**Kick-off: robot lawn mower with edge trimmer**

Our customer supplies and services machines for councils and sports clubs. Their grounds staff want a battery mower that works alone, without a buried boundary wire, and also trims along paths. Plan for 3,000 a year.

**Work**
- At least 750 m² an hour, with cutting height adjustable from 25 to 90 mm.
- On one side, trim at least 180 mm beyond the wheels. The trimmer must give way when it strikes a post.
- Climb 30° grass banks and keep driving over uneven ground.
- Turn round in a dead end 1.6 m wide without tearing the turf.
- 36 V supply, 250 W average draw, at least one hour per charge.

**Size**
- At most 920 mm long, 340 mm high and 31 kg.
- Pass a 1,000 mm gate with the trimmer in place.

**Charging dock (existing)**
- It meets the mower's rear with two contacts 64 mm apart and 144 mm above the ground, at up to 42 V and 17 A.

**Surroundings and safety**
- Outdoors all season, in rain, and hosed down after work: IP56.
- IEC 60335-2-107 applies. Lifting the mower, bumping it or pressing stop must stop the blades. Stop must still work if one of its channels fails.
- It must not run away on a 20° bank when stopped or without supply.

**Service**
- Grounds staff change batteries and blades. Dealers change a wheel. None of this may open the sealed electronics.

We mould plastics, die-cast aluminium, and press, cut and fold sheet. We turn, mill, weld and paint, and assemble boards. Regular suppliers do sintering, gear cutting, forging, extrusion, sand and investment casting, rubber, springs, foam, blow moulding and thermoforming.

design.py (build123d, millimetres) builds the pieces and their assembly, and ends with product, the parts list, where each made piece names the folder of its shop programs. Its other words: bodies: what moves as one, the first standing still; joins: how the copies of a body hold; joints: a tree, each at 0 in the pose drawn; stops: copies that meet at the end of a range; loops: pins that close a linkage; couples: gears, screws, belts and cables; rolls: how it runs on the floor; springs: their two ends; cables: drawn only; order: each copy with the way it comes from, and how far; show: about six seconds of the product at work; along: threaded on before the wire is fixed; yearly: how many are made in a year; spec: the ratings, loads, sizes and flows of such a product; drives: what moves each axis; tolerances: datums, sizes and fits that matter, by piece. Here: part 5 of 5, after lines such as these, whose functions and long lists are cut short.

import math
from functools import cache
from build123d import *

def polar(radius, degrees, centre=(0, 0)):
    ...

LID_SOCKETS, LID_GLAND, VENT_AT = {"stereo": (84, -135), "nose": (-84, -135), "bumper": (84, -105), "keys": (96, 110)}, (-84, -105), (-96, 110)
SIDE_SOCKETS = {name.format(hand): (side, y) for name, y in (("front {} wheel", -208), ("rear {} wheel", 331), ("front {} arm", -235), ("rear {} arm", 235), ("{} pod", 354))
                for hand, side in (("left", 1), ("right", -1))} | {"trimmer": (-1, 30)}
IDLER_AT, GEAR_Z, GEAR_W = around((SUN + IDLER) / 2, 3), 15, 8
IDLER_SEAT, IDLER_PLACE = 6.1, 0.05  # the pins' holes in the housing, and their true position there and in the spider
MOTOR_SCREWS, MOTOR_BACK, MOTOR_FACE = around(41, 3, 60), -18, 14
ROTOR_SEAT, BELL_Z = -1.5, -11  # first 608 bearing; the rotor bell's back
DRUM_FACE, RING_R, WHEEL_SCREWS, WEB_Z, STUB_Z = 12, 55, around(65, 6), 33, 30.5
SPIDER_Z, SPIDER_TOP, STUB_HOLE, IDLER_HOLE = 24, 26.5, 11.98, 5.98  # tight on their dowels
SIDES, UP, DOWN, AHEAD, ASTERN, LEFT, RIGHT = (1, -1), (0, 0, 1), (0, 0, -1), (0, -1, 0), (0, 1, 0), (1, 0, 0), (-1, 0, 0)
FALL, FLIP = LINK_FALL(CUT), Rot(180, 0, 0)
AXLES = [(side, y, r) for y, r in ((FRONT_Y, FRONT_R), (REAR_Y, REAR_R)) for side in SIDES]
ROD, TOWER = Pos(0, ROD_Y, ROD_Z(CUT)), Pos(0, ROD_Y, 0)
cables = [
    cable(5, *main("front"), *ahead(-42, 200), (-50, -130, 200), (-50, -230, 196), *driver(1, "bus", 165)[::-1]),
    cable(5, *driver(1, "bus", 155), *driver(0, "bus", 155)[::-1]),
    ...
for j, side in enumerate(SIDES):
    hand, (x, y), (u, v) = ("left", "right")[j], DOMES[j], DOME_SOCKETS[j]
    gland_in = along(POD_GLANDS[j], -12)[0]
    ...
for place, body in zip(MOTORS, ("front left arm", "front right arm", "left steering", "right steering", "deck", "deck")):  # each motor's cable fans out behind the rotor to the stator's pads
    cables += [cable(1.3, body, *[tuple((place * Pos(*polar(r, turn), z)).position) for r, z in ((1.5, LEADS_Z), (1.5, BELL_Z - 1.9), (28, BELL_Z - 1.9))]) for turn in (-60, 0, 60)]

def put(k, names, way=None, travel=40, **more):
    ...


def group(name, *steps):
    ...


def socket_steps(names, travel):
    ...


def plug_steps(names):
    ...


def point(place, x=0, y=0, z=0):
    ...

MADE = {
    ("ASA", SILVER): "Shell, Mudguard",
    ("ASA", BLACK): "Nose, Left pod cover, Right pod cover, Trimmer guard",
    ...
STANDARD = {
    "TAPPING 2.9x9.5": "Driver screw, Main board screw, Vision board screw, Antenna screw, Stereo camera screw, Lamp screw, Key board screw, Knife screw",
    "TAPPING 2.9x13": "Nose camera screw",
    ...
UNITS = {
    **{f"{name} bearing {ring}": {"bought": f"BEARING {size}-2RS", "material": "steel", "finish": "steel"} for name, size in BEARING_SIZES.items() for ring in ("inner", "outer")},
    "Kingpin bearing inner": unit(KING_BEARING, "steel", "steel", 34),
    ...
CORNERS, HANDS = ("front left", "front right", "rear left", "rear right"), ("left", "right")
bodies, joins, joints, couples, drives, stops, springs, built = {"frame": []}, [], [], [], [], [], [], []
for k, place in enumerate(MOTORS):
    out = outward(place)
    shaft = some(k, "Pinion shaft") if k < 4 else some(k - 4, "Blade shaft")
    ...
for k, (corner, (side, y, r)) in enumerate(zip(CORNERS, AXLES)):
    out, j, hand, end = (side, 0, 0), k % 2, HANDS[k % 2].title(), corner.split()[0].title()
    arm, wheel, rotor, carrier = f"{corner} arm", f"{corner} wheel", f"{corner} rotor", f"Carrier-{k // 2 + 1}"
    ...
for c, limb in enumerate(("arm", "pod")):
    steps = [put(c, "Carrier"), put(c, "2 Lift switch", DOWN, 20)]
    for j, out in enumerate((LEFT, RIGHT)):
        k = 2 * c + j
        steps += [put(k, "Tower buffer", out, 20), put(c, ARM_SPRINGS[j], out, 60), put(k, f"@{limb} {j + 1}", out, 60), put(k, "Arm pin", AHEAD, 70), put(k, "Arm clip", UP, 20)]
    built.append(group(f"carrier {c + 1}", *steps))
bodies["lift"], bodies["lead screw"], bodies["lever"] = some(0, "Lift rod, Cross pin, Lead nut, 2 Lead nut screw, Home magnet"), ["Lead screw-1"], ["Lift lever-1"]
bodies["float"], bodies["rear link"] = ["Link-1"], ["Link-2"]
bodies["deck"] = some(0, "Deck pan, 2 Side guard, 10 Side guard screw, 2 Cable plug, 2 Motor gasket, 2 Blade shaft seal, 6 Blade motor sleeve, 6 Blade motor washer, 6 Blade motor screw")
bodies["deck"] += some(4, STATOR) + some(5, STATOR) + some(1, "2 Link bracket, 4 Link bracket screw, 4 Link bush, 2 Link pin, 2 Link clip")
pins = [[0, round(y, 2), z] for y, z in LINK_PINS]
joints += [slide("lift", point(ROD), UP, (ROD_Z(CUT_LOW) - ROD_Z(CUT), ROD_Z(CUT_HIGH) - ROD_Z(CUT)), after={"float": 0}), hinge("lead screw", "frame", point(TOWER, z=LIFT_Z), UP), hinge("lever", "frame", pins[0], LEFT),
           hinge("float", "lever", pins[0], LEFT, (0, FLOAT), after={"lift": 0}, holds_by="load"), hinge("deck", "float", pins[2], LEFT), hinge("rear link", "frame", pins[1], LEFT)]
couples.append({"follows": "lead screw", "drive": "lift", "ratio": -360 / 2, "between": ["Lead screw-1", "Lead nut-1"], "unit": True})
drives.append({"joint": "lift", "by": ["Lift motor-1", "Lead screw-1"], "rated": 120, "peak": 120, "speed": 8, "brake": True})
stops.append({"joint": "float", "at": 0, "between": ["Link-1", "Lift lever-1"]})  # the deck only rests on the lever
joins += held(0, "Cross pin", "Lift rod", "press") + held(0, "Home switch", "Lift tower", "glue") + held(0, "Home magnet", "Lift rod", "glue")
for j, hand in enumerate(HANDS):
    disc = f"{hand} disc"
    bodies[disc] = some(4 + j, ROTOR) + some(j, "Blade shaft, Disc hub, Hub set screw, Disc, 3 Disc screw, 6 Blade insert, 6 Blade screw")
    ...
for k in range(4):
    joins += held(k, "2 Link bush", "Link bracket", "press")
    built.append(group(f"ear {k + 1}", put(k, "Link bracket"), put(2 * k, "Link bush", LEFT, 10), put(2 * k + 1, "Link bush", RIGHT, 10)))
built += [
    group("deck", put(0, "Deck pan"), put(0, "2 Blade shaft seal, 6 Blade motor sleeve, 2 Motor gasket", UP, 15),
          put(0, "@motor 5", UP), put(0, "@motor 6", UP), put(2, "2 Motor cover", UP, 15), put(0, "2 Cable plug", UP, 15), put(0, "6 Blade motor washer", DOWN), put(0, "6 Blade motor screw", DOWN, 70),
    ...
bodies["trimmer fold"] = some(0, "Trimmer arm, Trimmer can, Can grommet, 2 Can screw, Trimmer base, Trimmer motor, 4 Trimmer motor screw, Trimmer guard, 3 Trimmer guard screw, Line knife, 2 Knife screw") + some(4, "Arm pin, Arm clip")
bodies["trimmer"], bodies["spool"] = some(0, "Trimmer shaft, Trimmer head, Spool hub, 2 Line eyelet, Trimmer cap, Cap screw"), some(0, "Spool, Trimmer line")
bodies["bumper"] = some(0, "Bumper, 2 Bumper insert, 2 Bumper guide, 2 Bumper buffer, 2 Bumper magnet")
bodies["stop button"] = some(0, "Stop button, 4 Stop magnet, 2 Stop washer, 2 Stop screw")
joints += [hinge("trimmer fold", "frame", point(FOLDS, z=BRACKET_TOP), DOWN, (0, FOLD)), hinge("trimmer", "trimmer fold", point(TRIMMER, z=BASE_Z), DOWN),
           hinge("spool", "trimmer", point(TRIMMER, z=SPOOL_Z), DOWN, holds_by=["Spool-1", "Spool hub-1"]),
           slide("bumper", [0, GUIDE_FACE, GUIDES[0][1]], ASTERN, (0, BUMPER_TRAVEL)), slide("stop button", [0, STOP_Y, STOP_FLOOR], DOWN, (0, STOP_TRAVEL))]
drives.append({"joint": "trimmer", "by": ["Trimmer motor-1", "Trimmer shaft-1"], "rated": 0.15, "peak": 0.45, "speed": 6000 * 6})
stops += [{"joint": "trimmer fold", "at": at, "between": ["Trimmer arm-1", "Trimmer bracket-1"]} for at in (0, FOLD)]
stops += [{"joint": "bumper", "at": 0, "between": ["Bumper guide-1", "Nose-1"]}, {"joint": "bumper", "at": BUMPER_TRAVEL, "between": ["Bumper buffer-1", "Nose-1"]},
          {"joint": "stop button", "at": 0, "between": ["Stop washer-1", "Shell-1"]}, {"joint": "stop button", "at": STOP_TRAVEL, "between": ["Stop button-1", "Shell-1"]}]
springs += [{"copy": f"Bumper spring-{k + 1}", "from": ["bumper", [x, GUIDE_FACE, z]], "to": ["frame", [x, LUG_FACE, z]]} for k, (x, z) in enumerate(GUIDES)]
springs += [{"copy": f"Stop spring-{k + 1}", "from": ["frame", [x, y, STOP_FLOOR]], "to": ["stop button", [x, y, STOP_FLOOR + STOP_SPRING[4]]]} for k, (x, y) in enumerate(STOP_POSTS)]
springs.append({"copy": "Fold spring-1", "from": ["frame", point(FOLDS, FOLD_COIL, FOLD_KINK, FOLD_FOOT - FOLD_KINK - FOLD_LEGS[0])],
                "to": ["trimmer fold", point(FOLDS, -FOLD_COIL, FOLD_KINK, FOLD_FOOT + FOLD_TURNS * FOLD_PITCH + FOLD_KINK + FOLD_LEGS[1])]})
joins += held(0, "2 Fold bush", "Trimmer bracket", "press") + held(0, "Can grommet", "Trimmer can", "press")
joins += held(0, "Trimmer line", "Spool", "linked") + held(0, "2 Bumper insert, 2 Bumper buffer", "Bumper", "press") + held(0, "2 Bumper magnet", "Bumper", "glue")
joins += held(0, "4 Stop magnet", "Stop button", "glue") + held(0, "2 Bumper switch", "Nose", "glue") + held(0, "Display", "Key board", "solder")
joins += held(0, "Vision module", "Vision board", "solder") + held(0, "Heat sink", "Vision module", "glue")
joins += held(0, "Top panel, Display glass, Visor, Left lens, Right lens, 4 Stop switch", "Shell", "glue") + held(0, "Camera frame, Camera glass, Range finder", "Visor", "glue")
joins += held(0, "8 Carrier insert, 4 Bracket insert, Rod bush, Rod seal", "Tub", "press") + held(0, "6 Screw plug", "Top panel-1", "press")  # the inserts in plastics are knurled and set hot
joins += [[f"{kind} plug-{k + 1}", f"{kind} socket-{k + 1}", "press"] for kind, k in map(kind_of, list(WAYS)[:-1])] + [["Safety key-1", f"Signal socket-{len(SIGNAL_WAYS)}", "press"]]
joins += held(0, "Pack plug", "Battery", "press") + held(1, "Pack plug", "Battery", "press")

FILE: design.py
built += [
    group("trimmer drive", put(0, "Trimmer base"), put(0, "Trimmer motor, Trimmer shaft", UP), put(0, "4 Trimmer motor screw", DOWN)),
    group("spool", put(0, "Spool hub, Spool"), put(0, "Trimmer line", in_place="wound")),
    group("trimmer", put(0, "Trimmer bracket"), put(0, "Fold bush", UP, 10), put(1, "Fold bush", DOWN, 45), put(0, "Fold spring", UP), put(0, "Trimmer arm", UP), put(4, "Arm pin", UP, 70), put(4, "Arm clip", RIGHT, 15),
          put(0, "Trimmer can", DOWN, 10), put(0, "Can grommet", DOWN, 100), put(0, "2 Can screw", DOWN, 100), put(0, "@trimmer drive", DOWN, 70), put(0, "Trimmer guard", DOWN), put(0, "3 Trimmer guard screw", DOWN, 50),
          put(0, "Line knife", DOWN), put(0, "2 Knife screw", DOWN), put(0, "Trimmer head", DOWN, 50), put(0, "@spool", DOWN), put(0, "2 Line eyelet", DOWN, 15), put(0, "Trimmer cap", DOWN), put(0, "Cap screw", DOWN, 30)),
    group("bumper", put(0, "Bumper"), put(0, "2 Bumper insert, 2 Bumper buffer, 2 Bumper magnet", ASTERN, 45), put(0, "2 Bumper spring", ASTERN)),
    group("nose", put(0, "Nose"), put(0, "Nose camera", UP, 50), put(0, "2 Nose camera screw", UP, 60), put(0, "2 Bumper switch", DOWN, 20), put(0, "@bumper", AHEAD), put(0, "2 Bumper guide", ASTERN, 120)),
    group("visor", put(0, "Visor"), put(0, "Camera frame", AHEAD, 20), put(0, "Camera glass", AHEAD, 20), put(0, "Range finder", ASTERN, 120), put(0, "Stereo camera", ASTERN, 100), put(0, "2 Stereo camera screw", ASTERN, 60)),
    group("keys", put(0, "Key board"), put(0, "Display, Keypad", UP, 20)),
    group("stop button", put(0, "Stop button"), put(0, "4 Stop magnet, 2 Stop spring", DOWN, 45)),
    group("shell", put(0, "Shell"), put(0, "@visor", path=[(0, 24, -18), (0, 0, -160)]), put(0, "Left lens", LEFT), put(0, "Right lens", RIGHT), put(0, "2 Lamp board", DOWN, 120), put(0, "4 Lamp screw", DOWN, 120),
          put(0, "@keys", DOWN, 140), put(0, "4 Key board screw", DOWN, 130), put(0, "4 Stop switch", DOWN, 120), put(0, "@stop button", UP, 45), put(0, "2 Stop washer", DOWN, 110), put(0, "2 Stop screw", DOWN, 120),
          put(0, "2 Rain electrode", UP, 50), put(0, "Top panel", UP, 30), put(0, "Display glass", UP, 30)),
    group("computer", put(0, "Vision board"), put(0, "Vision module", DOWN, 20), put(0, "Heat sink", DOWN, 20)),
    group("lid", put(0, "Lid"), put(0, "Gland, Vent plug", UP, 70), put(0, "2 Gland nut", DOWN, 60), *socket_steps(LID_SOCKETS, 70), put(0, "@computer", DOWN, 50), put(0, "4 Vision board screw", DOWN, 50),
          put(0, "Antenna", UP, 50), put(0, "3 Antenna screw", UP, 60)),
    group("hatch", put(0, "Hatch"), put(0, "Hatch gasket", AHEAD, 25), *socket_steps(["safety key"], 30), put(0, "2 Contact seal", ASTERN, 10), put(0, "2 Dock contact", ASTERN, 20),
          *[put(0, f"2 {name}", AHEAD, 25) for name in ("Contact washer", "Stud nut", "Contact lug", "Lock washer", "Contact nut")])]  # the lug is clamped between two nuts, metal on metal

# Machine screws go in with medium threadlocker. The blade motors' covers are wetted with flange sealant, and the steering gears greased.
# Every lead from outside ends in a plug, in a socket on the tub or lid; the sockets' own leads are plugged on the boards before the lid goes on.
DISC_WAYS = [f"{hand} disc" for hand in HANDS]
order = [
    *built, put(0, "Tub"), put(0, "8 Carrier insert, 4 Bracket insert, Rod seal", DOWN, 90), put(0, "Rod bush", UP, 70), *socket_steps(SIDE_SOCKETS, 20), *socket_steps(DISC_WAYS, 50),
    put(0, "7 Driver board, Main board", UP, 130), put(0, "14 Driver screw, 6 Main board screw", UP, 140), put(0, "@rod", UP, 130), put(0, "@tower", UP, 70), put(0, "2 Tower screw", UP, 110),
    put(0, "@rear link", DOWN, 140), put(0, "@front link", DOWN, 90), put(0, "4 Link bracket screw", DOWN, 140), put(0, "Cross pin", LEFT, 200), put(0, "@trimmer", DOWN, 110), put(0, "4 Bracket screw", DOWN, 90),
    *plug_steps(DISC_WAYS), put(0, "@deck", DOWN, 130), put(2, "Link pin", path=[(-95, 0, 0), (0, -75, 0), (0, 0, -110)]), put(3, "Link pin", RIGHT, 600), put(1, "2 Link clip", AHEAD, 20),
    put(0, "@nose", DOWN, 100), put(0, "4 Nose screw", DOWN), put(0, "@carrier 1", DOWN, 100), put(0, "@carrier 2", DOWN, 210), put(0, "8 Carrier screw", DOWN)]
for k, (side, y, r) in enumerate(AXLES):
    order += [put(k, f"@wheel {k + 1}", (side, 0, 0), 110), put(2 * k, "Axle screw", AHEAD, 20), put(2 * k + 1, "Axle screw", ASTERN, 20)]
order += [
    put(0, "4 Cable tie", in_place="tied"), put(0, "2 Lead clip", DOWN, 10), put(0, "2 Lead clip screw", DOWN, 15), *plug_steps(SIDE_SOCKETS),
    put(0, "2 Battery", ASTERN, 170), put(0, "2 Pack plug", ASTERN, 30), put(0, "@hatch", ASTERN, 30), put(0, "4 Hatch screw", ASTERN, 20),
    put(0, "Lid seal", UP, 90), put(0, "@lid", UP, 120), put(0, "16 Lid screw", UP, 100), *plug_steps(LID_SOCKETS),
    put(0, "@shell", UP, 150), put(0, "6 Shell screw", UP, 70), put(0, "6 Screw plug", UP, 15), put(0, "Safety key", ASTERN, 15)]

product = {
    "name": "Robot lawn mower with edge trimmer",
    "yearly": 3000,
    "pieces": {
        **{name: {"folder": name.lower().replace(" ", "_"), "material": material, "finish": finish} for (material, finish), names in MADE.items() for name in names.split(", ")},
        **{name: {"bought": size} for size, names in STANDARD.items() for name in names.split(", ")},
        **UNITS,
    },
    "bodies": bodies,
    "joins": joins,
    "joints": joints,
    "stops": stops,
    "loops": [{"between": ["lever", "lift"], "type": "slot", "at": point(ROD), "axis": LEFT, "along": [0, *polar(1, -FALL)]}, {"between": ["deck", "rear link"], "at": pins[3], "axis": LEFT}],
    "couples": couples,
    "drives": drives,
    "springs": springs,
    "rolls": {"along": AHEAD, "wheels": [[f"{corner} wheel", f"{corner.split()[0].title()} tyre-{k % 2 + 1}"] for k, corner in enumerate(CORNERS)]},
    # Rails. PACK: two packs in parallel, 36 V (42 full), a 20 A fuse each, with plugs behind the hatch. The dock feeds it with up to 17 A through a fuse, a switch and an ideal diode;
    # the controller reads dock, packs and both thermistors, and opens the switch when they are full, hot or freezing, or one pack has dropped out.
    # DRIVE, 25 A: PACK behind two MOSFET switches in series, one for each stop channel. Either of a channel's two Hall switches, or a broken wire, clears its latch, and only the start key sets it again.
    # The controller reads both channels and the voltage behind each switch, and holds all drives together to 25 A.
    # LOGIC, 3 A: PACK or dock through the safety key, without which all is dead; it feeds each driver's own 12 V converter, and the main board's.
    # +24 V, 5 A, from DRIVE: steering and lift. +12 V, 5 A, from LOGIC: key board, lamps and, switched, the vision board.
    # +5 V, 1 A: switches, encoders. +3.3 V: lift sensors. +5 V, 5 A, on the vision board: module, cameras.
    # Wheel motors and their Hall sensors: drivers 1 to 4, by the front and rear bus; their leads run from sockets in the tub's sides, along arms and knuckles, into the hollow axles.
    # Disc motors: drivers 5 and 6, through the domes. Trimmer: driver 7, along its bracket. These three have a bus plug each. A driver gives 7 A, 20 A at peak.
    # Brakes: a driver keeps LOGIC after a stop and shorts the windings; without any supply the resting contacts of its relay short them.
    # Steering motors (bridges, 1.9 A) and encoders: the main board, by the pod cables. Lift motor (two bridges, 1.3 A), home and bumper switches, lift sensors: the main board.
    # A bumper switch conducts at rest, so a broken lead reads as a blow. The cameras slow the mower to 0.25 m/s near an obstacle, from which it stops within the bumper's stroke.
    # The four lift sensors give each arm's angle, and so its load; each is calibrated hanging and standing. A slope only shifts load between them; a lift at any corner lowers their sum, and no signal is a fault.
    # Stereo camera with range finder, nose and side cameras, RTK antenna: the vision board. 4G and Wi-Fi antennas: the module. Stop switches, rain electrodes, lamps and buzzer: the key board.
    "cables": cables,
    "tolerances": {  # the three idler pins stand in both pieces
        "Spider": {"datums": [[*polar(3.5, 0, MOTOR_SCREWS[0]), MOTOR_FACE], [0, 0, STUB_Z - 3]], "features": [{"at": [x, y, SPIDER_TOP], "position": IDLER_PLACE} for x, y in IDLER_AT]},
        "Motor housing": {"datums": [[*polar(3.5, 0, MOTOR_SCREWS[0]), MOTOR_FACE], [0, 0, ROTOR_SEAT + 2]], "features": [{"at": [x, y, MOTOR_FACE - 1.5], "position": IDLER_PLACE} for x, y in IDLER_AT]}},
    "order": order,
    "show": [
        {"move": {"lift": 20, "float": 0, "trimmer fold": 40}, "seconds": 0.8},
        {"move": {"lift": -15, "float": 0, "trimmer fold": 0, "left disc": 720, "right disc": -720, "trimmer": 1080}, "seconds": 1.2},
        {"move": {"roll": 700, "left disc": 2880, "right disc": -2880, "trimmer": 4320}, "seconds": 2, "steady": True},
        {"move": {"roll": 900, "left steering": 24, "right steering": 40, "left disc": 3960, "right disc": -3960, "trimmer": 5940}, "seconds": 1, "steady": True},
        {"move": {"roll": 1050, "left steering": 0, "right steering": 0, "lift": 0, "float": 0, "left disc": 5040, "right disc": -5040, "trimmer": 7560}, "seconds": 1},
    ],
    "spec": {"size": [None, 830, 305], "grams": 28000, "volts": 36, "watts": 250, "ip": 56},
}
